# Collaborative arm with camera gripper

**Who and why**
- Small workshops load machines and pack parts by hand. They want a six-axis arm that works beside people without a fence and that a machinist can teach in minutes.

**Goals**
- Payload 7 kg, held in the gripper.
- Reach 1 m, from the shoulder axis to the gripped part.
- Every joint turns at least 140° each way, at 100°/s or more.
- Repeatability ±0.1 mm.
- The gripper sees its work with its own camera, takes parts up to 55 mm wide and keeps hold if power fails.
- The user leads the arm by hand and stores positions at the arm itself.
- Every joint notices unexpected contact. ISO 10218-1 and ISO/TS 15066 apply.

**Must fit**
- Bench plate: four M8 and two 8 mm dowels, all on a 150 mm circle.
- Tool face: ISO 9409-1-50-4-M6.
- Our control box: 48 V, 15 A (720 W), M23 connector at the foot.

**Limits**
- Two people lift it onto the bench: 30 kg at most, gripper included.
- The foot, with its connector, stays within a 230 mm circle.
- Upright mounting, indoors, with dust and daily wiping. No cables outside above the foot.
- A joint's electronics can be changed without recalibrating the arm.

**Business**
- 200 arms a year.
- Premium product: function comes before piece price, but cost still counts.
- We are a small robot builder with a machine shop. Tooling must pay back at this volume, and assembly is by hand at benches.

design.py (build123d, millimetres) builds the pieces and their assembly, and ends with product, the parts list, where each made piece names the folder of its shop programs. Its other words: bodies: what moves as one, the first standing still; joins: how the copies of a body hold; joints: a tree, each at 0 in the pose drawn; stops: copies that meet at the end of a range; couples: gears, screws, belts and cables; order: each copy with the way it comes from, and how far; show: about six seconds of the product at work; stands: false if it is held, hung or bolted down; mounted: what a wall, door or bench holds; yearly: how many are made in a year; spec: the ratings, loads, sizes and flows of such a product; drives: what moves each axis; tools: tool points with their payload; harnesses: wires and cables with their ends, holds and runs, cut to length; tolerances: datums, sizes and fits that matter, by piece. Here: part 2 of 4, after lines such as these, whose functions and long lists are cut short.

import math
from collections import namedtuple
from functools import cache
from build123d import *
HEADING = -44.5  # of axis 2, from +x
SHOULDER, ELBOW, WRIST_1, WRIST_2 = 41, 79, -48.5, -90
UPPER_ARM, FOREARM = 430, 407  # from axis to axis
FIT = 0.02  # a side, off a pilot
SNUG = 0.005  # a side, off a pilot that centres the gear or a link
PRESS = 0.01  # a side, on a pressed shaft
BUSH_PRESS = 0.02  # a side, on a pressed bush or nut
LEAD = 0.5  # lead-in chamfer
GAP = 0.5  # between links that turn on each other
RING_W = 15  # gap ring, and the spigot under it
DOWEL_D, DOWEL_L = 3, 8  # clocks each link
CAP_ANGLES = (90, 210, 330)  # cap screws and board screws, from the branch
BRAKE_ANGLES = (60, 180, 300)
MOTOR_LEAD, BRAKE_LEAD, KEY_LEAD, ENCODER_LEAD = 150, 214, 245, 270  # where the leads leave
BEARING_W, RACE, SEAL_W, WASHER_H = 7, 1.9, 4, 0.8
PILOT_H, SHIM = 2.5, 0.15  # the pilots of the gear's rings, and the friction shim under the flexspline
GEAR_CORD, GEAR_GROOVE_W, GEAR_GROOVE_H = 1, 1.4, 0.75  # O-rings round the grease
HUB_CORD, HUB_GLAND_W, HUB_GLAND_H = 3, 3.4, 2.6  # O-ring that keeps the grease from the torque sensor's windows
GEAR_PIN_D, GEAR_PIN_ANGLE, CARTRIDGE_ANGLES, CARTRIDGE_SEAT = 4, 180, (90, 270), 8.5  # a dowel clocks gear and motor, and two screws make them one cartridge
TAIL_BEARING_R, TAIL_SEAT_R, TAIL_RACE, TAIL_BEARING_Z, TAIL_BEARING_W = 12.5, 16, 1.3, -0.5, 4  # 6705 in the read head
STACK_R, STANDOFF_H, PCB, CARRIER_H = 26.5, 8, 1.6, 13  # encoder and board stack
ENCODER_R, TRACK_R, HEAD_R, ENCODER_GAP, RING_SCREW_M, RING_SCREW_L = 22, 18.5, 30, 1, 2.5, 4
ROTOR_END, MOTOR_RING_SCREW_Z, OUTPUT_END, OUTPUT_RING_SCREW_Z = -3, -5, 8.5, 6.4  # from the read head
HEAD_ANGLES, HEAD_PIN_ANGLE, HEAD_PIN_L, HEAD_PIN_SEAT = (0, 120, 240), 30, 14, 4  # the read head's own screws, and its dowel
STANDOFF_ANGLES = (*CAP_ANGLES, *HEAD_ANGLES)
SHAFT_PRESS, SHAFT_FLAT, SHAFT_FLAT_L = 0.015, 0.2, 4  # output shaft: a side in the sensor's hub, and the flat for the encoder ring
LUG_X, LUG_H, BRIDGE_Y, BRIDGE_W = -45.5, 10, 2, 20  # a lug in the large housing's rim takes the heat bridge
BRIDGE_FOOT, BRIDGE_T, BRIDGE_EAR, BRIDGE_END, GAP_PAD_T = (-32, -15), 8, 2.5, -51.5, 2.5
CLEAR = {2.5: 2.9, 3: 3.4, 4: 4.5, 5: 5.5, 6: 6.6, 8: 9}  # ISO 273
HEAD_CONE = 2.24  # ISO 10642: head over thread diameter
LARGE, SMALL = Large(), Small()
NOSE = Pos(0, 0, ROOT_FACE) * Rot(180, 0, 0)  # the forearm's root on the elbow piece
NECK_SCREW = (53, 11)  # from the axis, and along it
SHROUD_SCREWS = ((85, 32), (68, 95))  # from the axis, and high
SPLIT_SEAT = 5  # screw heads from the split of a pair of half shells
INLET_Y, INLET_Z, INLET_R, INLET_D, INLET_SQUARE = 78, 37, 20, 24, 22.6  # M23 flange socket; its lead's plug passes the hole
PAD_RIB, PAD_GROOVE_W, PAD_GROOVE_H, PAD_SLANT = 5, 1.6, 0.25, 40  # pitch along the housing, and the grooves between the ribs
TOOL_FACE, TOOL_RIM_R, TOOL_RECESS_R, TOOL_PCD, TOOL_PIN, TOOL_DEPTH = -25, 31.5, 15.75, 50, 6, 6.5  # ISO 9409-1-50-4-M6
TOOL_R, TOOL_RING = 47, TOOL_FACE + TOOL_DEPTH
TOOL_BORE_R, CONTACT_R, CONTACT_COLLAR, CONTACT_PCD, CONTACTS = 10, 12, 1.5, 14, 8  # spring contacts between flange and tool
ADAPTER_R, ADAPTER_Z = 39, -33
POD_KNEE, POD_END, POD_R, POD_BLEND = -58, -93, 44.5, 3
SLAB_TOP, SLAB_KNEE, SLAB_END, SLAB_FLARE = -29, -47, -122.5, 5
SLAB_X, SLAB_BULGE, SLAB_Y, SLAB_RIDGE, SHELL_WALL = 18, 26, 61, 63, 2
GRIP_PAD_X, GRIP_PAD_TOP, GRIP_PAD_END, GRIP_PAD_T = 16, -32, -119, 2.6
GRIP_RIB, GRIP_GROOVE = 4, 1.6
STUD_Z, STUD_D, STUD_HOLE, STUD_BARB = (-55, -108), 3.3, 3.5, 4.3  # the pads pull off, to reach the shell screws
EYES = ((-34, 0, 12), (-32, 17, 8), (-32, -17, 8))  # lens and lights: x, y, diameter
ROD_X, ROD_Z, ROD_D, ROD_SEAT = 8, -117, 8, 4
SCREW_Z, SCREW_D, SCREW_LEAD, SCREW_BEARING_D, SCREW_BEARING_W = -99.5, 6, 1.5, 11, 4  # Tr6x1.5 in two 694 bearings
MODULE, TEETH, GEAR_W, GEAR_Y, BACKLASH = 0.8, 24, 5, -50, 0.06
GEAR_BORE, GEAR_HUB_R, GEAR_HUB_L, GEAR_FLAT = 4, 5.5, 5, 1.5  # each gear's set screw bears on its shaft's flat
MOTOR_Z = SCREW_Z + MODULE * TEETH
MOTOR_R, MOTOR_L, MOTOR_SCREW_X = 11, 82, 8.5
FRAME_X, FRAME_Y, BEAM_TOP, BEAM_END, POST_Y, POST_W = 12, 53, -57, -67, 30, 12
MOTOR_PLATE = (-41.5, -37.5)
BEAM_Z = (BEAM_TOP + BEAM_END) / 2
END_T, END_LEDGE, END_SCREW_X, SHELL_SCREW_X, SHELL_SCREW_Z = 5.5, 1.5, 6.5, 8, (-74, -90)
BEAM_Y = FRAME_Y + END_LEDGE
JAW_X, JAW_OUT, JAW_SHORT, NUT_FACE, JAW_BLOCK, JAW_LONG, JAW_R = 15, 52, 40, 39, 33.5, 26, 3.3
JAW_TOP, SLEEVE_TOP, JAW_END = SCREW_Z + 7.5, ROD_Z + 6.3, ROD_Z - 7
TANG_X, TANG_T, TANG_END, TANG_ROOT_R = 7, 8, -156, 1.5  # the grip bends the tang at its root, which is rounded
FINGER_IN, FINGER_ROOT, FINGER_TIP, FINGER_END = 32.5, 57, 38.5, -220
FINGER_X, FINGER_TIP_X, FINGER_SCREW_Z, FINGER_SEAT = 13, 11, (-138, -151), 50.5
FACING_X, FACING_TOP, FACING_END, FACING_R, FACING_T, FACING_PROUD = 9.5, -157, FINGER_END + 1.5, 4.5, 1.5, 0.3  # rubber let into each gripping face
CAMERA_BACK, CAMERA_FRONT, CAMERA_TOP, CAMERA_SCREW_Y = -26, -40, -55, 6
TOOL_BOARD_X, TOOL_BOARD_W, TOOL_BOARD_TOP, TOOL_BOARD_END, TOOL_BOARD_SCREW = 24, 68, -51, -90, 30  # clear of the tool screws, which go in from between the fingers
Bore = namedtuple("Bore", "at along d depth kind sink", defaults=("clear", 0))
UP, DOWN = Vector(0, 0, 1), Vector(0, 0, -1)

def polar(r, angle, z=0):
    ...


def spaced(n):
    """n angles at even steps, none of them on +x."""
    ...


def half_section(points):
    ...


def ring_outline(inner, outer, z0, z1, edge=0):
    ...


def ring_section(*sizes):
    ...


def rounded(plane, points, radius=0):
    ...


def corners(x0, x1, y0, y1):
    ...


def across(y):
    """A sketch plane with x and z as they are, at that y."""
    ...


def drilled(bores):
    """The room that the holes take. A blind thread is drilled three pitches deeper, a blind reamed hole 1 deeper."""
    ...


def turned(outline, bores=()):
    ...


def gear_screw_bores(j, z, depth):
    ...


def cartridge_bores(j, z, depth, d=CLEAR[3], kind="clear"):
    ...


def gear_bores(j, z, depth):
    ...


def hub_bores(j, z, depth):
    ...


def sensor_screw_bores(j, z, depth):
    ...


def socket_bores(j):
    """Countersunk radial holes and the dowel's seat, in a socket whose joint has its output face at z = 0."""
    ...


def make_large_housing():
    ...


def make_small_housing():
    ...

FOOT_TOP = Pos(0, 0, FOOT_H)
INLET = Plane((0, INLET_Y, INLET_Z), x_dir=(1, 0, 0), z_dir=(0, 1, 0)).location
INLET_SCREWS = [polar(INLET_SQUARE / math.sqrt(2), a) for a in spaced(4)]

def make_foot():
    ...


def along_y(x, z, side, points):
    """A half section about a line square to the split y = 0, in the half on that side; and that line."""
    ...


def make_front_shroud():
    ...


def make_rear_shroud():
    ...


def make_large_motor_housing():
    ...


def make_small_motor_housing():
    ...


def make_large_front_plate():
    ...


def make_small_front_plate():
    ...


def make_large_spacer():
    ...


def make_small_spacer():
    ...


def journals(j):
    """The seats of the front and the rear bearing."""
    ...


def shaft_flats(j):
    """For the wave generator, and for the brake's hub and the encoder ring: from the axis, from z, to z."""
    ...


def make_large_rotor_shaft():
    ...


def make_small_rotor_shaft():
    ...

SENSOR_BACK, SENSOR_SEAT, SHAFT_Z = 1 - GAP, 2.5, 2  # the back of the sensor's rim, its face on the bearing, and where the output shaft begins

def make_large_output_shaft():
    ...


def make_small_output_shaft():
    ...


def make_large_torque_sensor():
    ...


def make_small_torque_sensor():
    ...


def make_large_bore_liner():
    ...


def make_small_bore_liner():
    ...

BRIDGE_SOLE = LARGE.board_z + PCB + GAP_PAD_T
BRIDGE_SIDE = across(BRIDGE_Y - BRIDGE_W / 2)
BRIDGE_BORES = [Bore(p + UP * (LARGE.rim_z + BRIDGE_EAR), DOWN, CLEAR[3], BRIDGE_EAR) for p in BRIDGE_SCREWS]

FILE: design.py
def make_heat_bridge():
    """It leads the six transistors' heat over the capacitors into the casting: about 4 K/W with its pad."""
    (heel, toe), rim = BRIDGE_FOOT, LARGE.rim_z
    top, instep, gap = rim + BRIDGE_EAR, BRIDGE_SOLE + 4, LUG_X + 3.5
    with BuildPart() as part:
        with BuildSketch(BRIDGE_SIDE) as sketch:
            inside = [(heel + BRIDGE_T, instep), (gap, rim), (heel, top - BRIDGE_T)]
            Polygon((heel, BRIDGE_SOLE), (toe, BRIDGE_SOLE), (toe, instep), inside[0], (heel + BRIDGE_T, top), (BRIDGE_END, top), (BRIDGE_END, rim), inside[1], (gap, top - BRIDGE_T), inside[2], align=None)
            fillet([v for v in sketch.vertices() if any(math.dist((v.X, v.Y), p) < 0.01 for p in inside)], 3.3)
        extrude(amount=BRIDGE_W, dir=(0, 1, 0))
        add(drilled(BRIDGE_BORES), mode=Mode.SUBTRACT)
    return part.part


def make_thermal_pad():
    """Drawn as squeezed; it flows round the transistors onto their copper."""
    with BuildPart() as part:
        extrude(rounded(BRIDGE_SIDE, corners(*BRIDGE_FOOT, BRIDGE_SOLE - GAP_PAD_T, BRIDGE_SOLE)), amount=BRIDGE_W, dir=(0, 1, 0))
    return part.part


# ---------------------------------------------------------------- bought parts of a joint, all

def roller_race(j, grown):
    mid = 1 + j.roller_w / 2
    return [(j.race_r + grown, 1), (j.race_r + grown, mid - 3), (j.race_r + grown + 3, mid), (j.race_r + grown, mid + 3), (j.race_r + grown, j.cup_z)]


def make_roller_outer(j):
    heads = [*(b._replace(d=1.5 * j.gear_m + 1.5) for b in gear_screw_bores(j, 1, j.gear_m)), *cartridge_bores(j, 1, CARTRIDGE_SEAT - 1, 6)]
    pilot = [(j.spacer_r - 2, j.cup_z), (j.spacer_r - 2, j.cup_z + PILOT_H), (j.spacer_r - SNUG, j.cup_z + PILOT_H, 0.3), (j.spacer_r - SNUG, j.cup_z)]
    return turned([*roller_race(j, 0.03), *pilot, (j.gear_r - PRESS, j.cup_z, 0.3), (j.gear_r - PRESS, 1)], gear_bores(j, 1, j.roller_w) + heads)


def roller_threads(j):
    return [b._replace(d=j.rim_m) for b in sensor_screw_bores(j, SENSOR_SEAT, j.cup_z - SENSOR_SEAT - 2)]


def make_roller_inner(j):
    """A rib in its bore holds the O-ring round the sensor's hub, and touches neither hub nor beams."""
    lip, gland, z0, z1 = j.boss_r + GAP, j.boss_r + HUB_GLAND_H, SENSOR_SEAT + GAP, SENSOR_SEAT + HUB_GLAND_W
    rib = [(j.roller_r, z1 + 2), (lip, z1 + 2), (lip, z1), (gland, z1), (gland, z0, LEAD), (j.roller_r, z0)]
    return turned([*roller_race(j, 0), (j.roller_r, j.cup_z, LEAD), *rib, (j.roller_r, SENSOR_SEAT), (j.land_r, SENSOR_SEAT), (j.land_r, 1, 0.3)], roller_threads(j))


def make_circular_spline(j):
    """A pilot in front centres it in the spacer; a recess behind takes the front plate."""
    z, back, teeth, pilot, rim, groove = j.plate_z - j.spline_t, j.plate_z, j.pitch_r + 0.1, j.spacer_r - SNUG, j.gear_r - 0.2, j.spacer_r + GEAR_GROOVE_W
    return turned([(teeth, j.spline_z), (j.spline_r, j.spline_z, LEAD), (j.spline_r, z - PILOT_H), (pilot, z - PILOT_H, 0.3), (pilot, z), (rim, z), (rim, back + PILOT_H, 0.3), (j.plate_r, back + PILOT_H, 0.3), (j.plate_r, back),
                   (groove, back), (groove, back - GEAR_GROOVE_H), (j.spacer_r, back - GEAR_GROOVE_H), (j.spacer_r, back), (teeth, back)], gear_bores(j, z, j.spline_t))


def gear_seal_levels(j):
    return j.cup_z + GEAR_GROOVE_H / 2, j.plate_z - j.spline_t - GEAR_GROOVE_H / 2, j.plate_z - GEAR_GROOVE_H / 2


def make_friction_shim(j):
    return turned(ring_outline(j.nose_r + 0.3, j.boss_r, j.cup_z - SHIM, j.cup_z), hub_bores(j, j.cup_z - SHIM, SHIM))


def make_flexspline(j):
    z, top = j.cup_z + j.boss_t, j.plate_z - 0.8
    return turned([(j.nose_r, j.cup_z, 0.3), (j.boss_r, j.cup_z), (j.boss_r, z - 0.8), (j.pitch_r - 0.4, z - 0.8), (j.pitch_r - 0.4, j.spline_z), (j.pitch_r, j.spline_z + 1), (j.pitch_r, top),
                   (j.pitch_r - 1, top), (j.pitch_r - 1, z), (j.nose_r, z)], hub_bores(j, j.cup_z, j.boss_t))


def flatted(outline, r, j, z0, z1):
    """A ring whose bore of radius r has a flat from z0 to z1."""
    with BuildPart() as part:
        revolve(half_section(outline), Axis.Z)
        extrude(rounded(Plane.XZ, corners(r - j.flat, r + 0.2, z0, z1)), amount=math.sqrt(2 * r * j.flat), both=True)
    return part.part


def make_wave_generator(j):
    z0, z1, r = j.spline_z + 1, j.plate_z - 1, j.pitch_r - 1.05
    return flatted([(j.cam_r, j.cam_z, 0.3), (j.cam_r + 2, j.cam_z), (j.cam_r + 2, z0), (r, z0, 1), (r, z1, 0.3), (j.cam_r, z1, 0.3)], j.cam_r, j, z0 + 0.5, z1 - 1.5)


def make_stator(j):
    r0, r1, w = j.rotor_r + 0.5, j.stator_r - FIT, j.winding
    return turned([(r0, j.stack_z), (r0 + 1, j.stack_z), (r0 + 1, j.stack_z - w, 1), (r1 - 1.2, j.stack_z - w, 1), (r1 - 1.2, j.stack_z), (r1, j.stack_z), (r1, j.stack_end, 0.3),
                   (r1 - 1.2, j.stack_end), (r1 - 1.2, j.stack_end + w, 1), (r0 + 1, j.stack_end + w, 1), (r0 + 1, j.stack_end), (r0, j.stack_end)])


def make_rotor(j):
    return turned(ring_outline(j.magnet_r, j.rotor_r, j.stack_z, j.stack_end, LEAD))


def ball_row(r, width):
    return [(r, 0), (r, width / 2 - 0.5), (r + 0.5, width / 2), (r, width / 2 + 0.5), (r, width)]


def make_inner_ring(bore_r, wall, width):
    return turned([(bore_r, 0, 0.3), *ball_row(bore_r + wall, width), (bore_r, width, 0.3)])


def make_outer_ring(inner_r, outer_r, width):
    return turned([(outer_r, 0, 0.3), *ball_row(inner_r + 0.02, width), (outer_r, width, 0.3)])


def make_wave_washer(j):
    """Drawn at its fitted height; free, it is twice as high."""
    return turned(ring_outline(j.bearing_r - 2.8, j.bearing_r - 0.4, 0, WASHER_H))


def make_lip_seal(shaft_r, seat_r, width):
    return turned([(shaft_r + 1, 0), (seat_r + 0.1, 0, 0.3), (seat_r + 0.1, width, 0.3), (shaft_r + 0.6, width), (shaft_r, 1.6), (shaft_r, 1.2)])


def brake_seat(j):
    return j.brake_z + j.brake_screw - 5


def brake_threads(j):
    return [Bore(polar(STACK_R, a, j.back_z), DOWN, 3, 6.5) for a in STANDOFF_ANGLES]


def make_brake(j):
    """The large one has a sprung release cam, which a 3 mm key reaches through the board's notch; the wrists slip under a push of 200 N at the fingers."""
    z, r = j.brake_z, j.tail_r + 3
    disc = j.lead_r - 5
    with BuildPart() as part:
        revolve(half_section([(r, z), (j.brake_r, z), (j.brake_r, j.back_z, LEAD), (r, j.back_z), (r, z + 5.2), (disc + 0.5, z + 5.2), (disc + 0.5, z + 2.3), (r, z + 2.3)]), Axis.Z)
        with BuildSketch(Plane.XY.offset(z)):  # the way past for the motor's leads
            with Locations(polar(j.lead_r + 5, MOTOR_LEAD)):
                SlotCenterToCenter(10, 7.5, rotation=MOTOR_LEAD)
        extrude(amount=j.brake_l, mode=Mode.SUBTRACT)
        add(drilled([*(Bore(polar(j.brake_pcd / 2, a, z), UP, CLEAR[3], j.brake_l) for a in BRAKE_ANGLES), *(Bore(polar(j.brake_pcd / 2, a, brake_seat(j)), UP, 6, j.brake_l) for a in BRAKE_ANGLES),
                     *brake_threads(j), Bore(polar(STACK_R, HEAD_PIN_ANGLE, j.back_z), DOWN, DOWEL_D - 2 * PRESS, HEAD_PIN_SEAT)]), mode=Mode.SUBTRACT)
        if j is LARGE:
            with BuildSketch(Plane.XY.offset(j.back_z)):
                with Locations(polar(j.brake_pcd / 2 + 0.5, CAP_ANGLES[0])):
                    Circle(2.7)
                    Circle(2.5, mode=Mode.SUBTRACT)
                    RegularPolygon(1.5, 6, major_radius=False)
            extrude(amount=-4, mode=Mode.SUBTRACT)
    return part.part


def brake_drive(j, z, play=0):
    """The hub's outside: round, with two flats."""
    r = j.tail_r + 2.5 + play
    with BuildSketch(Plane.XY.offset(z)) as sketch:
        Circle(r)
        Rectangle(3 * r, 2 * r - 2.4, mode=Mode.INTERSECT)
    return sketch.sketch


def make_brake_hub(j):
    """It stands on the shaft's shoulder, and passes the brake's bore."""
    z, length = journals(j)[1][1], 9
    with BuildPart() as part:
        add(flatted(ring_outline(j.tail_r, j.tail_r + 3, z, z + length, 0.3), j.tail_r, j, j.brake_z + 0.5, z + length - 0.5))
        extrude(brake_drive(j, z), amount=length, mode=Mode.INTERSECT)
    return part.part


def make_brake_disc(j):
    """It floats on the hub's flats, so that the springs clamp both its faces."""
    with BuildPart() as part:
        revolve(ring_section(0, j.lead_r - 5, j.brake_z + 2.5, j.brake_z + 5), Axis.Z)
        extrude(brake_drive(j, j.brake_z, 0.03), amount=j.brake_l, mode=Mode.SUBTRACT)
    return part.part


def motor_ring_thread(j):
    return Bore(Vector(ENCODER_R, 0, MOTOR_RING_SCREW_Z), Vector(-1, 0, 0), RING_SCREW_M, ENCODER_R - j.tail_r + 0.2)


def output_ring_thread(j):
    return Bore(Vector(ENCODER_R, 0, OUTPUT_RING_SCREW_Z), Vector(-1, 0, 0), RING_SCREW_M, ENCODER_R - j.shaft_r + 0.2)


def make_motor_encoder_ring(j):
    """z = 0 under the read head. Its lip on the shaft's end sets the air gap."""
    z0, z1 = MOTOR_RING_SCREW_Z - 2, ROTOR_END + 0.8
    return turned([(j.tail_r, z0, 0.3), (ENCODER_R, z0, 0.3), (ENCODER_R, -ENCODER_GAP), (TRACK_R, -ENCODER_GAP), (TRACK_R, z1), (j.hole_r, z1), (j.hole_r, ROTOR_END), (j.tail_r, ROTOR_END)], [motor_ring_thread(j)])


def make_output_encoder_ring(j):
    """Its sleeve runs in the read head's ball bearing, at the joint's own speed; its shoulder on that bearing sets the air gap."""
    seat, sleeve, shoulder = TAIL_BEARING_Z + TAIL_BEARING_W, TAIL_BEARING_R + PRESS / 2, TAIL_BEARING_R + 1
    return turned([(j.shaft_r, TAIL_BEARING_Z, 0.3), (sleeve, TAIL_BEARING_Z, 0.3), (sleeve, seat), (shoulder, seat), (shoulder, seat + 0.8), (TRACK_R, seat + 0.8), (TRACK_R, PCB + ENCODER_GAP),
                   (ENCODER_R, PCB + ENCODER_GAP), (ENCODER_R, OUTPUT_END, 0.3), (j.shaft_r, OUTPUT_END)], [output_ring_thread(j)])


def make_read_head():
    """The tail bearing centres its frame, a dowel in the slot clocks it, and three screws of its own hold it, with or without the drive board."""
    z0, z1, boss, lip = TAIL_BEARING_Z - 1, TAIL_BEARING_Z + TAIL_BEARING_W, TRACK_R - 1, TAIL_SEAT_R - 1.2
    with BuildPart() as part:
        revolve(half_section([(lip, z0), (boss, z0), (boss, 0), (HEAD_R, 0), (HEAD_R, PCB), (boss, PCB), (boss, z1), (TAIL_SEAT_R, z1, 0.3), (TAIL_SEAT_R, TAIL_BEARING_Z), (lip, TAIL_BEARING_Z)]), Axis.Z)
        with Locations(Rot(0, 0, ENCODER_LEAD) * Pos(HEAD_R - 3, 0, PCB + 1.6)):  # its lead's strain relief
            Box(5, 10.8, 3.2)
        add(drilled(Bore(polar(STACK_R, a), UP, CLEAR[3], PCB) for a in STANDOFF_ANGLES), mode=Mode.SUBTRACT)
        with BuildSketch():
            with Locations(polar(STACK_R, HEAD_PIN_ANGLE)):
                SlotCenterToCenter(0.6, DOWEL_D + 2 * SNUG, rotation=HEAD_PIN_ANGLE)
        extrude(amount=PCB, mode=Mode.SUBTRACT)
    return part.part


FLEX_T = 0.4


def gauge_socket(j):
    return Vector(j.boss_r - 2, 4, j.web_z - FLEX_T - 1.5)


def make_gauge_bridge(j):
    """Two bridges on one flex ring. Each has a converter of its own; these and their JST SH socket sit on the hub."""
    socket = gauge_socket(j)
    with BuildPart() as part:
        with BuildSketch(Plane.XY.offset(j.web_z)):
            Circle(j.beam_r + 1)
            Circle(j.beam_r - 1, mode=Mode.SUBTRACT)
            with PolarLocations(j.beam_r, 4):
                Rectangle(j.window_w, j.beam_w - 1)
            Polygon(*corners(socket.X - 4, j.beam_r - 0.5, -5, socket.Y + 4.3), align=None)
        extrude(amount=-FLEX_T)
        with Locations(socket):
            Box(8, 4.3, 3, align=(Align.CENTER, Align.MIN, Align.CENTER))
    return part.part


def make_standoff():
    with BuildPart() as part:
        with BuildSketch():
            RegularPolygon(2.75, 6, major_radius=False)
        extrude(amount=STANDOFF_H)
        Cylinder(1.5, 5, align=(Align.CENTER, Align.CENTER, Align.MAX))
        add(drilled([Bore(Vector(0, 0, STANDOFF_H), DOWN, 3, 5.5)]), mode=Mode.SUBTRACT)
    return part.part


INLET_FLANGE, INLET_BACK = 3, 14


def make_base_socket():
    with BuildPart() as part:
        with BuildSketch():
            RectangleRounded(28, 28, 3)
        extrude(amount=INLET_FLANGE)
        revolve(half_section([(0, -INLET_BACK), (INLET_D / 2 - 0.2, -INLET_BACK), (INLET_D / 2 - 0.2, 1), (10.5, 1), (10.5, 12), (11.5, 12), (11.5, 24), (9.5, 24), (9.5, 12), (0, 12)]), Axis.Z)
        add(drilled(Bore(p, UP, 3.2, INLET_FLANGE) for p in INLET_SCREWS), mode=Mode.SUBTRACT)
    return part.part


@cache
def make_cap_screw(m, length):
    head, key = {3: (5.5, 2.5), 4: (7, 3), 5: (8.5, 4), 6: (10, 5)}[m]  # ISO 4762
    with BuildPart() as part:
        revolve(half_section([(0, -length), (m / 2, -length, m / 10), (m / 2, 0), (head / 2, 0), (head / 2, m, m / 10), (0, m)]), Axis.Z)
        with BuildSketch(Plane.XY.offset(m)):
            RegularPolygon(key / 2, 6, major_radius=False)
        extrude(amount=-0.55 * m, mode=Mode.SUBTRACT)
    return part.part


@cache
def make_sunk_screw(m, length):
    head, key = HEAD_CONE * m, {2.5: 1.5, 3: 2, 4: 2.5, 5: 3}[m]  # ISO 10642
    with BuildPart() as part:
        revolve(half_section([(0, -length), (m / 2, -length, m / 10), (m / 2, (m - head) / 2), (head / 2, 0), (0, 0)]), Axis.Z)
        with BuildSketch():
            RegularPolygon(key / 2, 6, major_radius=False)
        extrude(amount=-0.44 * m, mode=Mode.SUBTRACT)
    return part.part


def make_button_screw(length):
    with BuildPart() as part:  # ISO 7380, M3
        revolve(half_section([(0, -length), (1.5, -length, 0.3), (1.5, 0), (2.85, 0), (2.85, 1.65), (0, 1.65)]), Axis.Z)
        fillet(part.edges().sort_by(Axis.Z)[-1], 1.35)
        with BuildSketch(Plane.XY.offset(1.65)):
            RegularPolygon(1, 6, major_radius=False)
        extrude(amount=-1.05, mode=Mode.SUBTRACT)
    return part.part


def make_set_screw(length, m=3):
    with BuildPart() as part:  # ISO 4026
        revolve(half_section([(0, -length), (m / 2, -length, 0.12 * m), (m / 2, 0), (0, 0)]), Axis.Z)
        with BuildSketch():
            RegularPolygon(m / 4, 6, major_radius=False)
        extrude(amount=-0.4 * length, mode=Mode.SUBTRACT)
    return part.part


def make_dowel(d, length):
    return turned(ring_outline(0, d / 2, 0, length, d / 10))


def make_insert():
    return turned(ring_outline(1.5, 2, -4, 0))


def make_cord_ring(r, cord):
    with BuildPart() as part:
        Torus(r, cord / 2)
    return part.part


# ---------------------------------------------------------------- tool flange and gripper; z = 0 at the output face of joint 6, the camera toward -x

TOOL_FLOOR = -16
TOOL_BUS_SOCKET = Vector(0, 15, TOOL_FLOOR + 3.2)
SOCKET_PEG = Bore(Vector(-4, 20, TOOL_FLOOR), DOWN, 3, 3, "point")  # clocks the contact pads to the tool pin's hole
PLUG_KEY_W, KEY_PLAY = 4, 0.05  # clocks the spring pins to the tool pin; the play of key and peg, a side
TOOL_FLANGE_OUTLINE = [(TOOL_RECESS_R, TOOL_FACE, LEAD), (TOOL_RIM_R, TOOL_FACE, LEAD), (TOOL_RIM_R, TOOL_RING), (TOOL_R, TOOL_RING, 0.3),
                       (TOOL_R, -RING_W, 0.3), (SMALL.spigot_r, -RING_W), (SMALL.spigot_r, -GAP, 0.3), (SMALL.socket_r, -GAP, LEAD), (SMALL.socket_r, -SMALL.socket_h), (SMALL.rim_r - 0.5, -SMALL.socket_h),
                       (SMALL.rim_r - 0.5, TOOL_FLOOR), (TOOL_BORE_R, TOOL_FLOOR, 0.3), (TOOL_BORE_R, TOOL_RING, 0.3), (TOOL_RECESS_R, TOOL_RING)]
TOOL_SCREWS = [polar(TOOL_PCD / 2, a) for a in spaced(4)]
TOOL_PIN_AT = polar(TOOL_PCD / 2, 180, TOOL_FACE)
TOOL_FLANGE_BORES = [*socket_bores(SMALL), *(Bore(p + UP * TOOL_FACE, UP, 6, TOOL_FLOOR - TOOL_FACE, "tap through") for p in TOOL_SCREWS), Bore(TOOL_PIN_AT, UP, TOOL_PIN, TOOL_DEPTH, "ream"), SOCKET_PEG]


def make_tool_flange():
    return turned(TOOL_FLANGE_OUTLINE, TOOL_FLANGE_BORES)


ADAPTER_SEAT, ADAPTER_PILOT_R, ADAPTER_TOP = TOOL_FACE - 5.4, TOOL_RECESS_R - 0.035, TOOL_RING - 1
PLUG_SEAT, PLUG_END = ADAPTER_TOP - CONTACT_COLLAR, ADAPTER_TOP - 8
ADAPTER_OUTLINE = [(TOOL_BORE_R, ADAPTER_Z, 1.5), (ADAPTER_R, ADAPTER_Z, LEAD), (ADAPTER_R, TOOL_FACE, LEAD), (ADAPTER_PILOT_R, TOOL_FACE), (ADAPTER_PILOT_R, ADAPTER_TOP, LEAD),
                   (CONTACT_R, ADAPTER_TOP), (CONTACT_R, PLUG_SEAT), (TOOL_BORE_R, PLUG_SEAT, 0.3)]
ADAPTER_BORES = [*(Bore(p + UP * TOOL_FACE, DOWN, CLEAR[6], TOOL_FACE - ADAPTER_Z) for p in TOOL_SCREWS), Bore(TOOL_PIN_AT, DOWN, TOOL_PIN - 2 * PRESS, TOOL_FACE - ADAPTER_Z, "ream through"),
                 *(b for y in (POST_Y, -POST_Y) for b in (Bore(Vector(0, y, TOOL_FACE), DOWN, CLEAR[5], TOOL_FACE - ADAPTER_Z), Bore(Vector(0, y, TOOL_FACE), DOWN, 10, TOOL_FACE - ADAPTER_SEAT, "flat")))]


def plug_key(play=0):
    with BuildSketch(Plane.XY.offset(PLUG_SEAT)) as sketch:
        with Locations((CONTACT_R - PLUG_KEY_W / 2 + LEAD, 0)):
            SlotCenterToCenter(PLUG_KEY_W, PLUG_KEY_W - 2 * play)
    return sketch.sketch


def make_gripper_adapter():
    with BuildPart() as part:
        add(turned(ADAPTER_OUTLINE, ADAPTER_BORES))
        extrude(plug_key(), amount=CONTACT_COLLAR, mode=Mode.SUBTRACT)
    return part.part


def make_tool_socket():
    """Flush contact pads, which close the wrist; the plate on their back carries a JST PH socket."""
    x, y, z = TOOL_BUS_SOCKET
    with BuildPart() as part:
        revolve(half_section([(0, TOOL_RING), (TOOL_BORE_R - 0.05, TOOL_RING, 0.3), (TOOL_BORE_R - 0.05, TOOL_FLOOR), (0, TOOL_FLOOR)]), Axis.Z)
        with BuildSketch(Plane.XY.offset(TOOL_FLOOR)):
            Circle(CONTACT_R)
            Polygon(*corners(x - 7.6, x, 0, y + 9), align=None)
        extrude(amount=0.8)
        with Locations(TOOL_BUS_SOCKET):
            Box(7.6, 18, 4.8, align=(Align.MAX, Align.CENTER, Align.CENTER))
        r, tip = SOCKET_PEG.d / 2 - KEY_PLAY, LEAD - SOCKET_PEG.depth
        with Locations(SOCKET_PEG.at):
            add(turned([(0, tip), (r, tip, 0.3), (r, 0), (0, 0)]))
    return part.part


def make_tool_plug():
    """Its spring pins meet the pads as the gripper is drawn onto the flange."""
    with BuildPart() as part:
        revolve(half_section([(0, ADAPTER_TOP), (CONTACT_R - 0.1, ADAPTER_TOP), (CONTACT_R - 0.1, PLUG_SEAT), (TOOL_BORE_R - 0.05, PLUG_SEAT), (TOOL_BORE_R - 0.05, PLUG_END, 0.3), (0, PLUG_END)]), Axis.Z)
        with BuildSketch(Plane.XY.offset(ADAPTER_TOP)):
            with PolarLocations(CONTACT_PCD / 2, CONTACTS):
                Circle(0.5)
        extrude(amount=TOOL_RING - ADAPTER_TOP)
        extrude(plug_key(KEY_PLAY), amount=CONTACT_COLLAR)
    return part.part


FRAME_BORES = [*(Bore(Vector(0, y, ADAPTER_Z), DOWN, 5, 11, "tap") for y in (POST_Y, -POST_Y)),
               *(Bore(Vector(x, s * BEAM_Y, BEAM_Z), Vector(0, -s, 0), 4, 9.5, "tap") for s in (1, -1) for x in (END_SCREW_X, -END_SCREW_X)),
               Bore(Vector(0, MOTOR_PLATE[0], MOTOR_Z), Vector(0, 1, 0), 10, MOTOR_PLATE[1] - MOTOR_PLATE[0], "ream through"),
               *(Bore(Vector(x, MOTOR_PLATE[0], MOTOR_Z), Vector(0, 1, 0), CLEAR[2.5], MOTOR_PLATE[1] - MOTOR_PLATE[0], sink=HEAD_CONE * 2.5) for x in (MOTOR_SCREW_X, -MOTOR_SCREW_X)),
               *(Bore(Vector(-FRAME_X, y, BEAM_Z), Vector(1, 0, 0), 3, 8, "tap") for y in (CAMERA_SCREW_Y, -CAMERA_SCREW_Y)),
               *(Bore(Vector(FRAME_X, y, BEAM_Z), Vector(-1, 0, 0), 3, 8, "tap") for y in (TOOL_BOARD_SCREW, -TOOL_BOARD_SCREW))]


def make_gripper_frame():
    with BuildPart() as part:
        with BuildSketch(Plane.YZ) as sketch:
            Polygon(*corners(-BEAM_Y, BEAM_Y, BEAM_END, BEAM_TOP), align=None)
            for y in (POST_Y, -POST_Y):
                Polygon(*corners(y - POST_W / 2, y + POST_W / 2, BEAM_TOP, ADAPTER_Z), align=None)
            Polygon(*corners(*MOTOR_PLATE, MOTOR_Z - 9, BEAM_END), align=None)
            fillet([v for v in sketch.vertices() if abs(v.X) < FRAME_Y - 1 and abs(v.Y - BEAM_Z) < 6], 3.3)
        extrude(amount=FRAME_X, both=True)
        add(drilled(FRAME_BORES), mode=Mode.SUBTRACT)
    return part.part


END_PLATE_BORES = [*(Bore(Vector(x, FRAME_Y, ROD_Z), Vector(0, 1, 0), ROD_D + 2 * FIT, ROD_SEAT, "flat", ROD_D + 0.7) for x in (ROD_X, -ROD_X)),
                   Bore(Vector(0, FRAME_Y, SCREW_Z), Vector(0, 1, 0), SCREW_BEARING_D, SCREW_BEARING_W, "flat", SCREW_BEARING_D + 0.6), Bore(Vector(0, FRAME_Y, SCREW_Z), Vector(0, 1, 0), 8.5, END_T),
                   *(Bore(Vector(x, BEAM_Y, BEAM_Z), Vector(0, 1, 0), CLEAR[4] - 0.2, END_T - END_LEDGE) for x in (END_SCREW_X, -END_SCREW_X)),
                   *(Bore(Vector(x, FRAME_Y, z), Vector(0, 1, 0), 3, END_T, "tap through") for x in (SHELL_SCREW_X, -SHELL_SCREW_X) for z in SHELL_SCREW_Z)]


def make_end_plate():
    """Its ledge bears under the frame's beam: that sets the gears' distance, and holds the rods square."""
    with BuildPart() as part:
        extrude(rounded(across(FRAME_Y), corners(-JAW_X + 0.5, JAW_X - 0.5, SLAB_END, BEAM_TOP + 1), 2), amount=END_T, dir=(0, 1, 0))
        extrude(rounded(across(FRAME_Y), corners(-JAW_X, JAW_X, BEAM_END, BEAM_TOP + 2)), amount=END_LEDGE, dir=(0, 1, 0), mode=Mode.SUBTRACT)
        add(drilled(END_PLATE_BORES), mode=Mode.SUBTRACT)
    return part.part


JAW_BUSH_D, JAW_BUSH_L, NUT_D, NUT_FLANGE_D, NUT_FLANGE = 10, 8, 10, 13, 2
JAW_BORES = [*(Bore(Vector(x, JAW_OUT, ROD_Z), Vector(0, -1, 0), JAW_BUSH_D, JAW_OUT - y, "ream through", JAW_BUSH_D + 0.6) for x, y in ((-ROD_X, JAW_LONG), (ROD_X, JAW_SHORT))),
             Bore(Vector(0, NUT_FACE, SCREW_Z), Vector(0, -1, 0), NUT_D, NUT_FACE - JAW_BLOCK, "ream through"),
             *(Bore(Vector(0, JAW_SHORT + TANG_T, z), Vector(0, -1, 0), 3, TANG_T, "tap through") for z in FINGER_SCREW_Z)]


def jaw_outline():
    """Block and tang."""
    block = corners(-JAW_X, JAW_X, JAW_END, JAW_TOP)
    return rounded(across(JAW_SHORT), [block[0], (-TANG_X, JAW_END), (-TANG_X, TANG_END), (TANG_X, TANG_END), (TANG_X, JAW_END), *block[1:]], JAW_R)

def make_jaw():
    """A long sleeve on one rod and a short one on the other, so that two alike pass each other."""
    sleeve_x, sleeve_r = -1.5, 6
    block = corners(-JAW_X, JAW_X, JAW_END, JAW_TOP)
    step = [block[0], (sleeve_x, JAW_END), (sleeve_x, SLEEVE_TOP + 1.7), (JAW_X, SLEEVE_TOP + 1.7)]
    with BuildPart() as part:
        extrude(rounded(across(JAW_SHORT), block, JAW_R), amount=JAW_OUT - JAW_SHORT, dir=(0, 1, 0))
        extrude(rounded(across(JAW_BLOCK), [*step, *block[2:]], JAW_R), amount=JAW_SHORT - JAW_BLOCK, dir=(0, 1, 0))
        extrude(rounded(across(JAW_LONG), corners(-JAW_X, sleeve_x, JAW_END, SLEEVE_TOP), sleeve_r), amount=JAW_BLOCK - JAW_LONG, dir=(0, 1, 0))
        extrude(jaw_outline(), amount=TANG_T, dir=(0, 1, 0))
        with BuildPart():  # the fillet at the tang's root, which runs out at its edge
            with BuildLine(across(JAW_SHORT)):
                FilletPolyline(*step, radius=JAW_R)
            with BuildSketch(Plane.YZ.offset(-JAW_X)):
                with Locations((JAW_SHORT - TANG_ROOT_R, JAW_END - TANG_ROOT_R)):
                    Rectangle(TANG_ROOT_R, TANG_ROOT_R, align=Align.MIN)
                    Circle(TANG_ROOT_R, mode=Mode.SUBTRACT)
            sweep()
            split(bisect_by=Plane.XY.offset(SLEEVE_TOP), keep=Keep.BOTTOM)
            extrude(jaw_outline(), amount=TANG_T, both=True, mode=Mode.INTERSECT)
        extrude(rounded(across(NUT_FACE), corners(-JAW_X, JAW_X, SLEEVE_TOP, JAW_TOP)), amount=JAW_OUT - NUT_FACE, dir=(0, 1, 0), mode=Mode.SUBTRACT)  # room for the screw's gear
        add(drilled(JAW_BORES), mode=Mode.SUBTRACT)
    return part.part


def facing_outline(grown=0):
    return rounded(across(FINGER_IN), corners(-FACING_X - grown, FACING_X + grown, FACING_END - grown, FACING_TOP + grown), FACING_R + grown)


def make_finger_facing():
    """With friction of 0.8, 140 N a finger hold three times the payload."""
    with BuildPart() as part:
        extrude(facing_outline(), amount=FACING_T, dir=(0, 1, 0))
    return part.part


def make_finger():
    top, play, inner = JAW_END - 0.3, 0.3, FINGER_IN + FACING_PROUD
    with BuildPart() as part:
        extrude(rounded(Plane.YZ, [(inner, top), (inner, FINGER_END), (FINGER_TIP, FINGER_END), (FINGER_ROOT, top)]), amount=FINGER_X, both=True)
        with BuildSketch(Plane.XZ) as face:
            Polygon((-FINGER_TIP_X, FINGER_END), (FINGER_TIP_X, FINGER_END), (FINGER_X, top), (-FINGER_X, top), align=None)
            fillet(face.vertices().group_by(Axis.Y)[0], 6)
        extrude(amount=-FINGER_ROOT, mode=Mode.INTERSECT)
        extrude(rounded(Plane.YZ, [(FINGER_IN, top), (FINGER_IN, top - 8), (FINGER_IN + 4, top - 6), (FINGER_IN + 4, top)]), amount=FINGER_X, both=True, mode=Mode.SUBTRACT)  # the step at its root
        extrude(facing_outline(0.1), amount=FACING_T, dir=(0, 1, 0), mode=Mode.SUBTRACT)
        pocket = [(-TANG_X - JAW_R - 1, top), (-TANG_X - play, top - 4), (-TANG_X - play, TANG_END - 1), (TANG_X + play, TANG_END - 1), (TANG_X + play, top - 4), (TANG_X + JAW_R + 1, top)]
        extrude(rounded(across(JAW_SHORT + TANG_T), pocket), amount=TANG_T + play, dir=(0, -1, 0), mode=Mode.SUBTRACT)
        chamfer(part.edges().filter_by(Axis.X).sort_by_distance((0, JAW_SHORT, top))[0], TANG_ROOT_R)  # clears the tang's root
        add(drilled(b for z in FINGER_SCREW_Z for b in (Bore(Vector(0, FINGER_SEAT, z), Vector(0, 1, 0), HEAD_CONE * 3, 12), Bore(Vector(0, FINGER_SEAT, z), Vector(0, -1, 0), CLEAR[3], 20, sink=HEAD_CONE * 3))), mode=Mode.SUBTRACT)
    return part.part


ROD_L = 2 * (FRAME_Y + ROD_SEAT) - 0.4


def make_guide_rod():
    return turned(ring_outline(0, ROD_D / 2, -ROD_L / 2, ROD_L / 2))


GEAR_SCREW = Bore(Vector(GEAR_HUB_R, 0, -(GEAR_W + GEAR_HUB_L) / 2), Vector(-1, 0, 0), 3, GEAR_HUB_R - 1, "tap through")


def gear_blank(bore=GEAR_BORE, edge=0.3):
    tip, end = MODULE * (TEETH / 2 + 1), -GEAR_W / 2 - GEAR_HUB_L
    mouths = [(bore / 2, z, edge) if edge else (bore / 2, z) for z in (GEAR_W / 2, end)]
    return [*mouths, (GEAR_HUB_R, end, 0.3), (GEAR_HUB_R, -GEAR_W / 2), (tip, -GEAR_W / 2), (tip, GEAR_W / 2)]


def make_gripper_gear():
    """Involute teeth of 20 degrees, one on +x."""
    pitch_r = MODULE * TEETH / 2
    base, root, tip = pitch_r * math.cos(math.radians(20)), pitch_r - 1.25 * MODULE, pitch_r + MODULE + 0.1

    def roll(r):
        angle = math.acos(base / max(r, base))
        return math.tan(angle) - angle

    def flank(r, side):
        return polar(r, side * math.degrees(math.pi / 2 / TEETH + BACKLASH / 2 / pitch_r - roll(pitch_r) + roll(r)))

    with BuildPart() as part:
        revolve(half_section(gear_blank()), Axis.Z)
        with BuildSketch(mode=Mode.PRIVATE) as gap:
            with BuildLine():
                for side in (1, -1):
                    Spline(*(flank(base + (tip - base) * (k / 4) ** 1.5, side) for k in range(5)))
                Polyline(flank(base, 1), flank(root, 1), flank(root, -1), flank(base, -1))
                Line(flank(tip, 1), flank(tip, -1))
            make_face()
        with BuildSketch():
            with PolarLocations(0, TEETH, 180 / TEETH):
                add(gap.sketch)
        extrude(amount=GEAR_W, both=True, mode=Mode.SUBTRACT)
        add(drilled([GEAR_SCREW]), mode=Mode.SUBTRACT)
    return part.part


BRACKET_BORES = [Bore(Vector(-FRAME_X, y, BEAM_Z), Vector(-1, 0, 0), CLEAR[3], -FRAME_X - CAMERA_BACK) for y in (CAMERA_SCREW_Y, -CAMERA_SCREW_Y)]


def make_camera_bracket():
    with BuildPart() as part:
        extrude(rounded(Plane.YZ.offset(CAMERA_BACK), corners(-11, 11, BEAM_END, BEAM_TOP), 2), amount=-FRAME_X - CAMERA_BACK, dir=(1, 0, 0))
        add(drilled(BRACKET_BORES), mode=Mode.SUBTRACT)
    return part.part


@cache
def slab(inset=0):
    """The flat part of the gripper's body: bulged sides, roofed ends, sloping shoulders."""
    x, bulge, y, ridge = SLAB_X - inset, SLAB_BULGE - inset, SLAB_Y - inset, SLAB_RIDGE - inset
    top, knee, end = SLAB_TOP - inset, SLAB_KNEE - inset, SLAB_END - inset
    with BuildPart() as part:
        for z, flare in ((end, 0), (top, SLAB_FLARE)):
            with BuildSketch(Plane.XY.offset(z)) as plan:
                with BuildLine():
                    for s in (1, -1):
                        ThreePointArc((s * x, -y - flare), (s * bulge, 0), (s * x, y + flare))
                        Polyline((x, s * (y + flare)), (0, s * (ridge + flare)), (-x, s * (y + flare)))
                make_face()
                fillet([v for v in plan.vertices() if abs(v.X) > 1], 2.5 - inset)
        loft(ruled=True)
        for s in (1, -1):
            shoulder, edge = TOOL_R - 4 - inset / 2, ridge + SLAB_FLARE + 1
            extrude(rounded(Plane.YZ, [(s * shoulder, top), (s * edge, knee), (s * edge, top)]), amount=bulge, both=True, mode=Mode.SUBTRACT)
    return part.part


def pod_section(inset=0):
    top = TOOL_RING - 0.3 + inset
    return half_section([(0, top), (TOOL_R - inset, top), (TOOL_R - inset, POD_KNEE), (POD_R - inset, POD_END + inset, 0.8), (0, POD_END + inset)]).rotate(Axis.Z, 90)


SHELL_SEAT = SLAB_Y + 0.2  # the heads of the shell screws, under the pads


def stud_root(z):
    """The y of the slab's roofed end, over the shell screws' line."""
    return SLAB_RIDGE + SLAB_FLARE * (z - SLAB_END) / (SLAB_TOP - SLAB_END) - (SLAB_RIDGE - SLAB_Y) * SHELL_SCREW_X / SLAB_X


def gripper_shell(side):
    with BuildPart() as part:
        add(slab())
        revolve(pod_section(), Axis.Z)
        fillet([e for e in part.edges().filter_by(GeomType.BSPLINE) if e.length > 20 and 10 < abs(e.center().Y) < TOOL_R], POD_BLEND)
        with BuildPart(mode=Mode.SUBTRACT):
            add(slab(SHELL_WALL))
            for s in (1, -1):  # lands on the end plates
                extrude(rounded(across(s * (FRAME_Y + END_T)), corners(-13, 13, SHELL_SCREW_Z[1] - 5, SHELL_SCREW_Z[0] + 5)), amount=10, dir=(0, s, 0), mode=Mode.SUBTRACT)
        revolve(pod_section(SHELL_WALL), Axis.Z, mode=Mode.SUBTRACT)
        split(bisect_by=Plane.YZ, keep=Keep.TOP if side > 0 else Keep.BOTTOM)
        seats = [(Vector(side * SHELL_SCREW_X, s * SHELL_SEAT, z), Vector(0, s, 0)) for s in (1, -1) for z in SHELL_SCREW_Z]
        add(drilled(b for at, out in seats for b in (Bore(at, -out, CLEAR[3], 4, sink=HEAD_CONE * 3), Bore(at, out, HEAD_CONE * 3, 6))), mode=Mode.SUBTRACT)
        add(drilled(Bore(Vector(side * SHELL_SCREW_X, s * (stud_root(z) + 1), z), Vector(0, -s, 0), STUD_HOLE, SHELL_WALL + 2) for s in (1, -1) for z in STUD_Z), mode=Mode.SUBTRACT)
        add(drilled([Bore(Vector(0, FRAME_Y + END_T, SCREW_Z), Vector(0, 1, 0), 6, 10)]), mode=Mode.SUBTRACT)  # under a pad: a key opens the fingers without power
        if side < 0:
            add(drilled(b for x, y, d in EYES for b in (Bore(Vector(x, y, POD_END), UP, d + 0.4, 1.2), Bore(Vector(x, y, POD_END), UP, d - 2, SHELL_WALL))), mode=Mode.SUBTRACT)
    return part.part


def make_front_shell():
    return gripper_shell(-1)


def make_rear_shell():
    """Its pod holds the tool board"""
    return gripper_shell(1)


def make_gripper_pad():
    with BuildPart() as part:
        with Locations((0, GRIP_PAD_T, 0)):
            add(slab())
        extrude(rounded(Plane.XZ, corners(-GRIP_PAD_X, GRIP_PAD_X, GRIP_PAD_END, GRIP_PAD_TOP), 5), amount=2 * SLAB_Y, dir=(0, 1, 0), mode=Mode.INTERSECT)
        add(slab(), mode=Mode.SUBTRACT)
        with BuildPart(mode=Mode.SUBTRACT):  # grooves that rise to both sides of the ridge, inside a smooth rim
            rise = GRIP_PAD_X * math.tan(math.radians(PAD_SLANT))
            with BuildSketch(across(SLAB_Y)):
                with Locations(*((0, SLAB_KNEE - 5 - k * GRIP_RIB) for k in range(19))):
                    Polygon((0, 0), (GRIP_PAD_X, rise), (GRIP_PAD_X, rise + GRIP_GROOVE), (0, GRIP_GROOVE), (-GRIP_PAD_X, rise + GRIP_GROOVE), (-GRIP_PAD_X, rise), align=None)
                Polygon(*corners(4 - GRIP_PAD_X, GRIP_PAD_X - 4, GRIP_PAD_END + 4, SLAB_KNEE - 2), align=None, mode=Mode.INTERSECT)
            extrude(amount=-12)
            with Locations((0, GRIP_PAD_T - 0.4, 0)):
                add(slab(), mode=Mode.SUBTRACT)
        for x, z in ((x, z) for x in (SHELL_SCREW_X, -SHELL_SCREW_X) for z in STUD_Z):
            root, catch = stud_root(z) + 1, stud_root(z) - SHELL_WALL - 0.3
            revolve(*along_y(x, z, 1, [(0, root), (STUD_D / 2, root), (STUD_D / 2, catch), (STUD_BARB / 2, catch), (STUD_D / 2 - 0.3, catch - 1.6), (0, catch - 1.6)]))
    return part.part


TOOL_BOARD = Plane((TOOL_BOARD_X, 0, BEAM_Z), x_dir=(0, 1, 0), z_dir=(1, 0, 0)).location


def make_tool_board():
    with BuildPart() as part:
        extrude(rounded(Plane.XY, corners(-TOOL_BOARD_W / 2, TOOL_BOARD_W / 2, TOOL_BOARD_END - BEAM_Z, TOOL_BOARD_TOP - BEAM_Z), 2), amount=PCB, dir=UP)
        with Locations((TOOL_BOARD_SCREW, 0), (-TOOL_BOARD_SCREW, 0)):
            Hole(1.6)
    return part.part


def make_gripper_motor():
    """z = 0 at its face, the body toward +z."""
    return turned([(GEAR_BORE / 2 + 0.05, -2), (5 - FIT, -2), (5 - FIT, 0), (MOTOR_R, 0, 1), (MOTOR_R, MOTOR_L, LEAD), (0, MOTOR_L), (0, 10.1), (GEAR_BORE / 2 + 0.05, 10.1)],
                  [Bore(Vector(x, 0, 0), UP, 2.5, 5) for x in (MOTOR_SCREW_X, -MOTOR_SCREW_X)])


JOURNAL_R = (GEAR_BORE - FIT) / 2


def gear_shaft(outline, z0, z1):
    """With the set screw's flat from z0 to z1."""
    with BuildPart() as part:
        revolve(half_section(outline), Axis.Z)
        extrude(rounded(Plane.XZ, corners(GEAR_FLAT, GEAR_BORE, z0, z1)), amount=GEAR_BORE, both=True, mode=Mode.SUBTRACT)
    return part.part


def make_gripper_motor_shaft():
    tip = GEAR_Y - GEAR_W / 2 - MOTOR_PLATE[1]
    return gear_shaft(ring_outline(0, JOURNAL_R, tip, 10, 0.3), tip, tip + GEAR_W + GEAR_HUB_L)


def make_lead_screw():
    """Its free end takes a 2 mm key."""
    shoulder, end = GEAR_Y + GEAR_W / 2 + GEAR_HUB_L, FRAME_Y + SCREW_BEARING_W
    with BuildPart() as part:
        add(gear_shaft([(0, -end), (JOURNAL_R, -end, 0.3), (JOURNAL_R, shoulder), (SCREW_D / 2, shoulder, 0.3), (SCREW_D / 2, FRAME_Y, 0.3), (JOURNAL_R, FRAME_Y), (JOURNAL_R, end, 0.3), (0, end)],
                       shoulder - GEAR_HUB_L, shoulder - LEAD))
        with BuildSketch(Plane.XY.offset(end)):
            RegularPolygon(1, 6, major_radius=False)
        extrude(amount=-3, mode=Mode.SUBTRACT)
    return part.part


def make_lead_nut():
    bore, body = SCREW_D / 2 + 0.04, NUT_D / 2 + BUSH_PRESS
    return turned([(bore, JAW_BLOCK), (body, JAW_BLOCK, LEAD), (body, NUT_FACE), (NUT_FLANGE_D / 2, NUT_FACE), (NUT_FLANGE_D / 2, NUT_FACE + NUT_FLANGE), (bore, NUT_FACE + NUT_FLANGE)])


def make_jaw_bush():
    return turned(ring_outline(ROD_D / 2 + 0.03, JAW_BUSH_D / 2 + BUSH_PRESS, 0, JAW_BUSH_L, 0.3))


def make_window(d):
    return turned(ring_outline(0, d / 2, 0, 1))


def make_board_spacer():
    return turned(ring_outline(1.6, 3, FRAME_X - TOOL_BOARD_X, 0))


CAMERA_SEAT, CAMERA_SOCKET = CAMERA_BACK - 10, Vector(CAMERA_BACK - 5, -13, CAMERA_TOP + 1.5)


def make_camera():
    end = POD_END + SHELL_WALL + 0.5
    with BuildPart() as part:
        extrude(rounded(Plane.XY.offset(end + 3), [(CAMERA_BACK, -21), (CAMERA_BACK, 21), (CAMERA_FRONT + 4.5, 21), (CAMERA_FRONT, 10), (CAMERA_FRONT, -10), (CAMERA_FRONT + 4.5, -21)], 1), amount=CAMERA_TOP - end - 3, dir=UP)
        for x, y, d in EYES:
            with Locations((x, y, end + 2)):
                Cylinder(d / 2 - 1, 4)
        with Locations(CAMERA_SOCKET):  # JST GH socket
            Box(5, 8.3, 4.2, align=(Align.CENTER, Align.CENTER, Align.MAX))
        add(drilled(b for y in (CAMERA_SCREW_Y, -CAMERA_SCREW_Y) for b in (Bore(Vector(CAMERA_SEAT, y, BEAM_Z), Vector(1, 0, 0), CLEAR[3], 10), Bore(Vector(CAMERA_SEAT, y, BEAM_Z), Vector(-1, 0, 0), 6, 5))), mode=Mode.SUBTRACT)
    return part.part


# ---------------------------------------------------------------- places

def spin(angle):
    return Rot(0, 0, angle)


def facing(at, way):
    """The place of a screw, pin or bush whose own +z points that way."""
    return Plane(at, z_dir=way).location


FOOT = spin(HEADING)
HOUSE, OUT = {}, {}  # each joint's housing, and its output in the neighbour's socket
OUT[1] = HOUSE[1] = FOOT * FOOT_TOP
OUT[2] = HOUSE[1] * LARGE.branch
HOUSE[2] = OUT[2] * spin(SHOULDER)
HOUSE[3] = HOUSE[2] * Pos(UPPER_ARM, 0, 0) * spin(180)
OUT[3] = HOUSE[3] * spin(ELBOW)
ELBOW_PIECE = OUT[3] * LARGE.branch.inverse()
HOUSE[4] = OUT[3] * Pos(-FOREARM, 0, -LARGE.reach - SMALL.centre)
OUT[4] = HOUSE[4] * spin(WRIST_1)
HOUSE[5] = OUT[4] * SMALL.branch.inverse()
OUT[5] = HOUSE[5] * spin(WRIST_2)
TOOL = OUT[6] = HOUSE[6] = OUT[5] * SMALL.branch.inverse()
BIG, WRIST, AXES = (1, 2, 3), (4, 5, 6), (1, 2, 3, 4, 5, 6)
SIZE = {n: LARGE if n in BIG else SMALL for n in AXES}
UPPER_ENDS = [HOUSE[2] * LARGE.branch, HOUSE[3] * LARGE.branch]
FORE_ENDS = [ELBOW_PIECE * NOSE, HOUSE[4] * SMALL.branch]
SOCKETS = [*((OUT[n], LARGE) for n in BIG), *((p, LARGE) for p in UPPER_ENDS), *((OUT[n], SMALL) for n in WRIST), (FORE_ENDS[1], SMALL)]
LAPS = [*((p, LARGE) for p in UPPER_ENDS), *((p, SMALL) for p in FORE_ENDS)]
HEAD, TAIL = ({n: side[n] * Pos(0, 0, SIZE[n].head_z) for n in AXES} for side in (HOUSE, OUT))
RIMS = [(p * Pos(0, 0, j.rim_z), j) for p, j in (*((HOUSE[n], LARGE) for n in BIG), (ELBOW_PIECE, LARGE), *((HOUSE[n], SMALL) for n in WRIST))]
COLLARS = [(UPPER_ENDS[0] * spin(144), LARGE), (UPPER_ENDS[1] * spin(216), LARGE), (FORE_ENDS[1] * spin(150), SMALL)]  # each set screw bears between two link screws
NECKS = [ELBOW_PIECE * Rot(180, 0, 0) * spin(a) for a in (0, 180)]
SIDES = [TOOL, TOOL * spin(180)]
FLIP, ALONG_Y = Rot(180, 0, 0), Rot(-90, 0, 0)
MOTOR = TOOL * Pos(0, MOTOR_PLATE[1], MOTOR_Z) * ALONG_Y
SCREW = TOOL * Pos(0, 0, SCREW_Z) * ALONG_Y * spin(180 / TEETH)
GEARS = [MOTOR * Pos(0, 0, GEAR_Y - MOTOR_PLATE[1]) * FLIP, SCREW * Pos(0, 0, GEAR_Y) * FLIP]
SPLITS = [*(FOOT * Pos(s * x, 0, z) * Rot(90, 0, 0) for x, z in SHROUD_SCREWS for s in (1, -1)), *(p * Pos(NECK_SCREW[0], 0, NECK_SCREW[1]) * ALONG_Y for p in NECKS)]


def ring_screws(n):
    """Where the set screws of joint n's encoder rings bear: frame, x, z."""
    return (HEAD[n], shaft_flats(SIZE[n])[1][0], MOTOR_RING_SCREW_Z), (TAIL[n], SIZE[n].shaft_r - SHAFT_FLAT, OUTPUT_RING_SCREW_Z)


def copies(piece, places):
    return [place * piece for place in places]


if __name__ == "__main__":
    assembly = Compound(children=[
        FOOT * make_foot(),  # Foot-1
        FOOT * make_front_shroud(),  # Front shroud-1
        FOOT * make_rear_shroud(),  # Rear shroud-1
        FOOT * INLET * make_base_socket(),  # Base socket-1
        *copies(make_cap_screw(3, 8), (FOOT * INLET * Pos(p + UP * INLET_FLANGE) for p in INLET_SCREWS)),  # Socket screw
        *copies(make_cap_screw(3, 10), (p * Pos(0, 0, SPLIT_SEAT) for p in SPLITS)),  # Cover screw
        *copies(make_insert(), SPLITS),  # Insert
        *copies(make_large_housing(), (HOUSE[n] for n in BIG)),  # Large housing
        *copies(make_small_housing(), (HOUSE[4], HOUSE[5])),  # Small housing
        *copies(make_large_motor_housing(), (HOUSE[n] for n in BIG)),  # Large motor housing
        *copies(make_small_motor_housing(), (HOUSE[n] for n in WRIST)),  # Small motor housing
        *copies(make_stator(LARGE), (HOUSE[n] for n in BIG)),  # Large stator
        *copies(make_stator(SMALL), (HOUSE[n] for n in WRIST)),  # Small stator
        *copies(make_wave_washer(LARGE), (HOUSE[n] * Pos(0, 0, LARGE.rear_z + BEARING_W) for n in BIG)),  # Large wave washer
        *copies(make_wave_washer(SMALL), (HOUSE[n] * Pos(0, 0, SMALL.rear_z + BEARING_W) for n in WRIST)),  # Small wave washer
        *copies(make_outer_ring(LARGE.journal_r + RACE, LARGE.bearing_r, BEARING_W), (HOUSE[n] * Pos(0, 0, z) for n in BIG for z in (LARGE.front_z, LARGE.rear_z))),  # Large rotor bearing outer ring
        *copies(make_outer_ring(SMALL.journal_r + RACE, SMALL.bearing_r, BEARING_W), (HOUSE[n] * Pos(0, 0, z) for n in WRIST for z in (SMALL.front_z, SMALL.rear_z))),  # Small rotor bearing outer ring
        *copies(make_inner_ring(LARGE.journal_r, RACE, BEARING_W), (HOUSE[n] * Pos(0, 0, z) for n in BIG for z in (LARGE.front_z, LARGE.rear_z))),  # Large rotor bearing inner ring
        *copies(make_inner_ring(SMALL.journal_r, RACE, BEARING_W), (HOUSE[n] * Pos(0, 0, z) for n in WRIST for z in (SMALL.front_z, SMALL.rear_z))),  # Small rotor bearing inner ring
        *copies(make_large_rotor_shaft(), (HOUSE[n] for n in BIG)),  # Large rotor shaft
        *copies(make_small_rotor_shaft(), (HOUSE[n] for n in WRIST)),  # Small rotor shaft
        *copies(make_rotor(LARGE), (HOUSE[n] for n in BIG)),  # Large rotor
        *copies(make_rotor(SMALL), (HOUSE[n] for n in WRIST)),  # Small rotor
        *copies(make_outer_ring(TAIL_BEARING_R + TAIL_RACE, TAIL_SEAT_R, TAIL_BEARING_W), (HEAD[n] * Pos(0, 0, TAIL_BEARING_Z) for n in AXES)),  # Tail bearing outer ring
        *copies(make_inner_ring(TAIL_BEARING_R, TAIL_RACE, TAIL_BEARING_W), (TAIL[n] * Pos(0, 0, TAIL_BEARING_Z) for n in AXES)),  # Tail bearing inner ring
        *copies(make_large_front_plate(), (HOUSE[n] for n in BIG)),  # Large front plate
        *copies(make_small_front_plate(), (HOUSE[n] for n in WRIST)),  # Small front plate
        *copies(make_lip_seal(LARGE.lip_r, LARGE.seal_r, SEAL_W), (HOUSE[n] * Pos(0, 0, LARGE.plate_z + 1) for n in BIG)),  # Large lip seal
        *copies(make_lip_seal(SMALL.lip_r, SMALL.seal_r, SEAL_W), (HOUSE[n] * Pos(0, 0, SMALL.plate_z + 1) for n in WRIST)),  # Small lip seal
        *copies(make_lip_seal(LARGE.shaft_r - FIT, LARGE.cam_r, LARGE.cam_seal_w), (HOUSE[n] * Pos(0, 0, LARGE.cam_z) for n in BIG)),  # Large inner seal
        *copies(make_lip_seal(SMALL.shaft_r - FIT, SMALL.cam_r, SMALL.cam_seal_w), (HOUSE[n] * Pos(0, 0, SMALL.cam_z) for n in WRIST)),  # Small inner seal
        *copies(make_cord_ring(LARGE.spacer_r + GEAR_CORD / 2, GEAR_CORD), (HOUSE[n] * Pos(0, 0, z) for n in BIG for z in gear_seal_levels(LARGE))),  # Large gear O-ring
        *copies(make_cord_ring(SMALL.spacer_r + GEAR_CORD / 2, GEAR_CORD), (HOUSE[n] * Pos(0, 0, z) for n in WRIST for z in gear_seal_levels(SMALL))),  # Small gear O-ring
        *copies(make_large_spacer(), (HOUSE[n] for n in BIG)),  # Large spacer
        *copies(make_small_spacer(), (HOUSE[n] for n in WRIST)),  # Small spacer
        *copies(make_roller_outer(LARGE), (HOUSE[n] for n in BIG)),  # Large crossed roller outer ring
        *copies(make_roller_outer(SMALL), (HOUSE[n] for n in WRIST)),  # Small crossed roller outer ring
        *copies(make_roller_inner(LARGE), (OUT[n] for n in BIG)),  # Large crossed roller inner ring
        *copies(make_roller_inner(SMALL), (OUT[n] for n in WRIST)),  # Small crossed roller inner ring
        *copies(make_cord_ring(LARGE.boss_r + HUB_CORD / 2, HUB_CORD), (OUT[n] * Pos(0, 0, SENSOR_SEAT + HUB_CORD / 2) for n in BIG)),  # Large hub O-ring
        *copies(make_cord_ring(SMALL.boss_r + HUB_CORD / 2, HUB_CORD), (OUT[n] * Pos(0, 0, SENSOR_SEAT + HUB_CORD / 2) for n in WRIST)),  # Small hub O-ring
        *copies(make_friction_shim(LARGE), (OUT[n] for n in BIG)),  # Large friction shim
        *copies(make_friction_shim(SMALL), (OUT[n] for n in WRIST)),  # Small friction shim
        *copies(make_large_output_shaft(), (OUT[n] for n in BIG)),  # Large output shaft
        *copies(make_small_output_shaft(), (OUT[n] for n in WRIST)),  # Small output shaft
        *copies(make_large_torque_sensor(), (OUT[n] for n in BIG)),  # Large torque sensor
        *copies(make_small_torque_sensor(), (OUT[n] for n in WRIST)),  # Small torque sensor
        *copies(make_gauge_bridge(LARGE), (OUT[n] for n in BIG)),  # Large gauge bridge
        *copies(make_gauge_bridge(SMALL), (OUT[n] for n in WRIST)),  # Small gauge bridge
        *copies(make_large_bore_liner(), (OUT[n] for n in BIG)),  # Large bore liner
        *copies(make_small_bore_liner(), (OUT[n] for n in WRIST)),  # Small bore liner
        *copies(make_brake(LARGE), (HOUSE[n] for n in BIG)),  # Large brake
        *copies(make_brake(SMALL), (HOUSE[n] for n in WRIST)),  # Small brake
        *copies(make_brake_hub(LARGE), (HOUSE[n] for n in BIG)),  # Large brake hub
        *copies(make_brake_hub(SMALL), (HOUSE[n] for n in WRIST)),  # Small brake hub
        *copies(make_brake_disc(LARGE), (HOUSE[n] for n in BIG)),  # Large brake disc
        *copies(make_brake_disc(SMALL), (HOUSE[n] for n in WRIST)),  # Small brake disc
        *copies(make_motor_encoder_ring(LARGE), (HEAD[n] for n in BIG)),  # Large motor encoder ring
        *copies(make_motor_encoder_ring(SMALL), (HEAD[n] for n in WRIST)),  # Small motor encoder ring
        *copies(make_output_encoder_ring(LARGE), (TAIL[n] for n in BIG)),  # Large output encoder ring
        *copies(make_output_encoder_ring(SMALL), (TAIL[n] for n in WRIST)),  # Small output encoder ring
        *copies(make_set_screw(RING_SCREW_L, RING_SCREW_M), (p * facing((x + RING_SCREW_L, 0, z), (1, 0, 0)) for n in AXES for p, x, z in ring_screws(n))),  # Encoder set screw
        *copies(make_cap_screw(LARGE.gear_m, LARGE.gear_l), (HOUSE[n] * Pos(b.at) * FLIP for n in BIG for b in gear_screw_bores(LARGE, 1 + LARGE.gear_m, 0))),  # Large gear screw
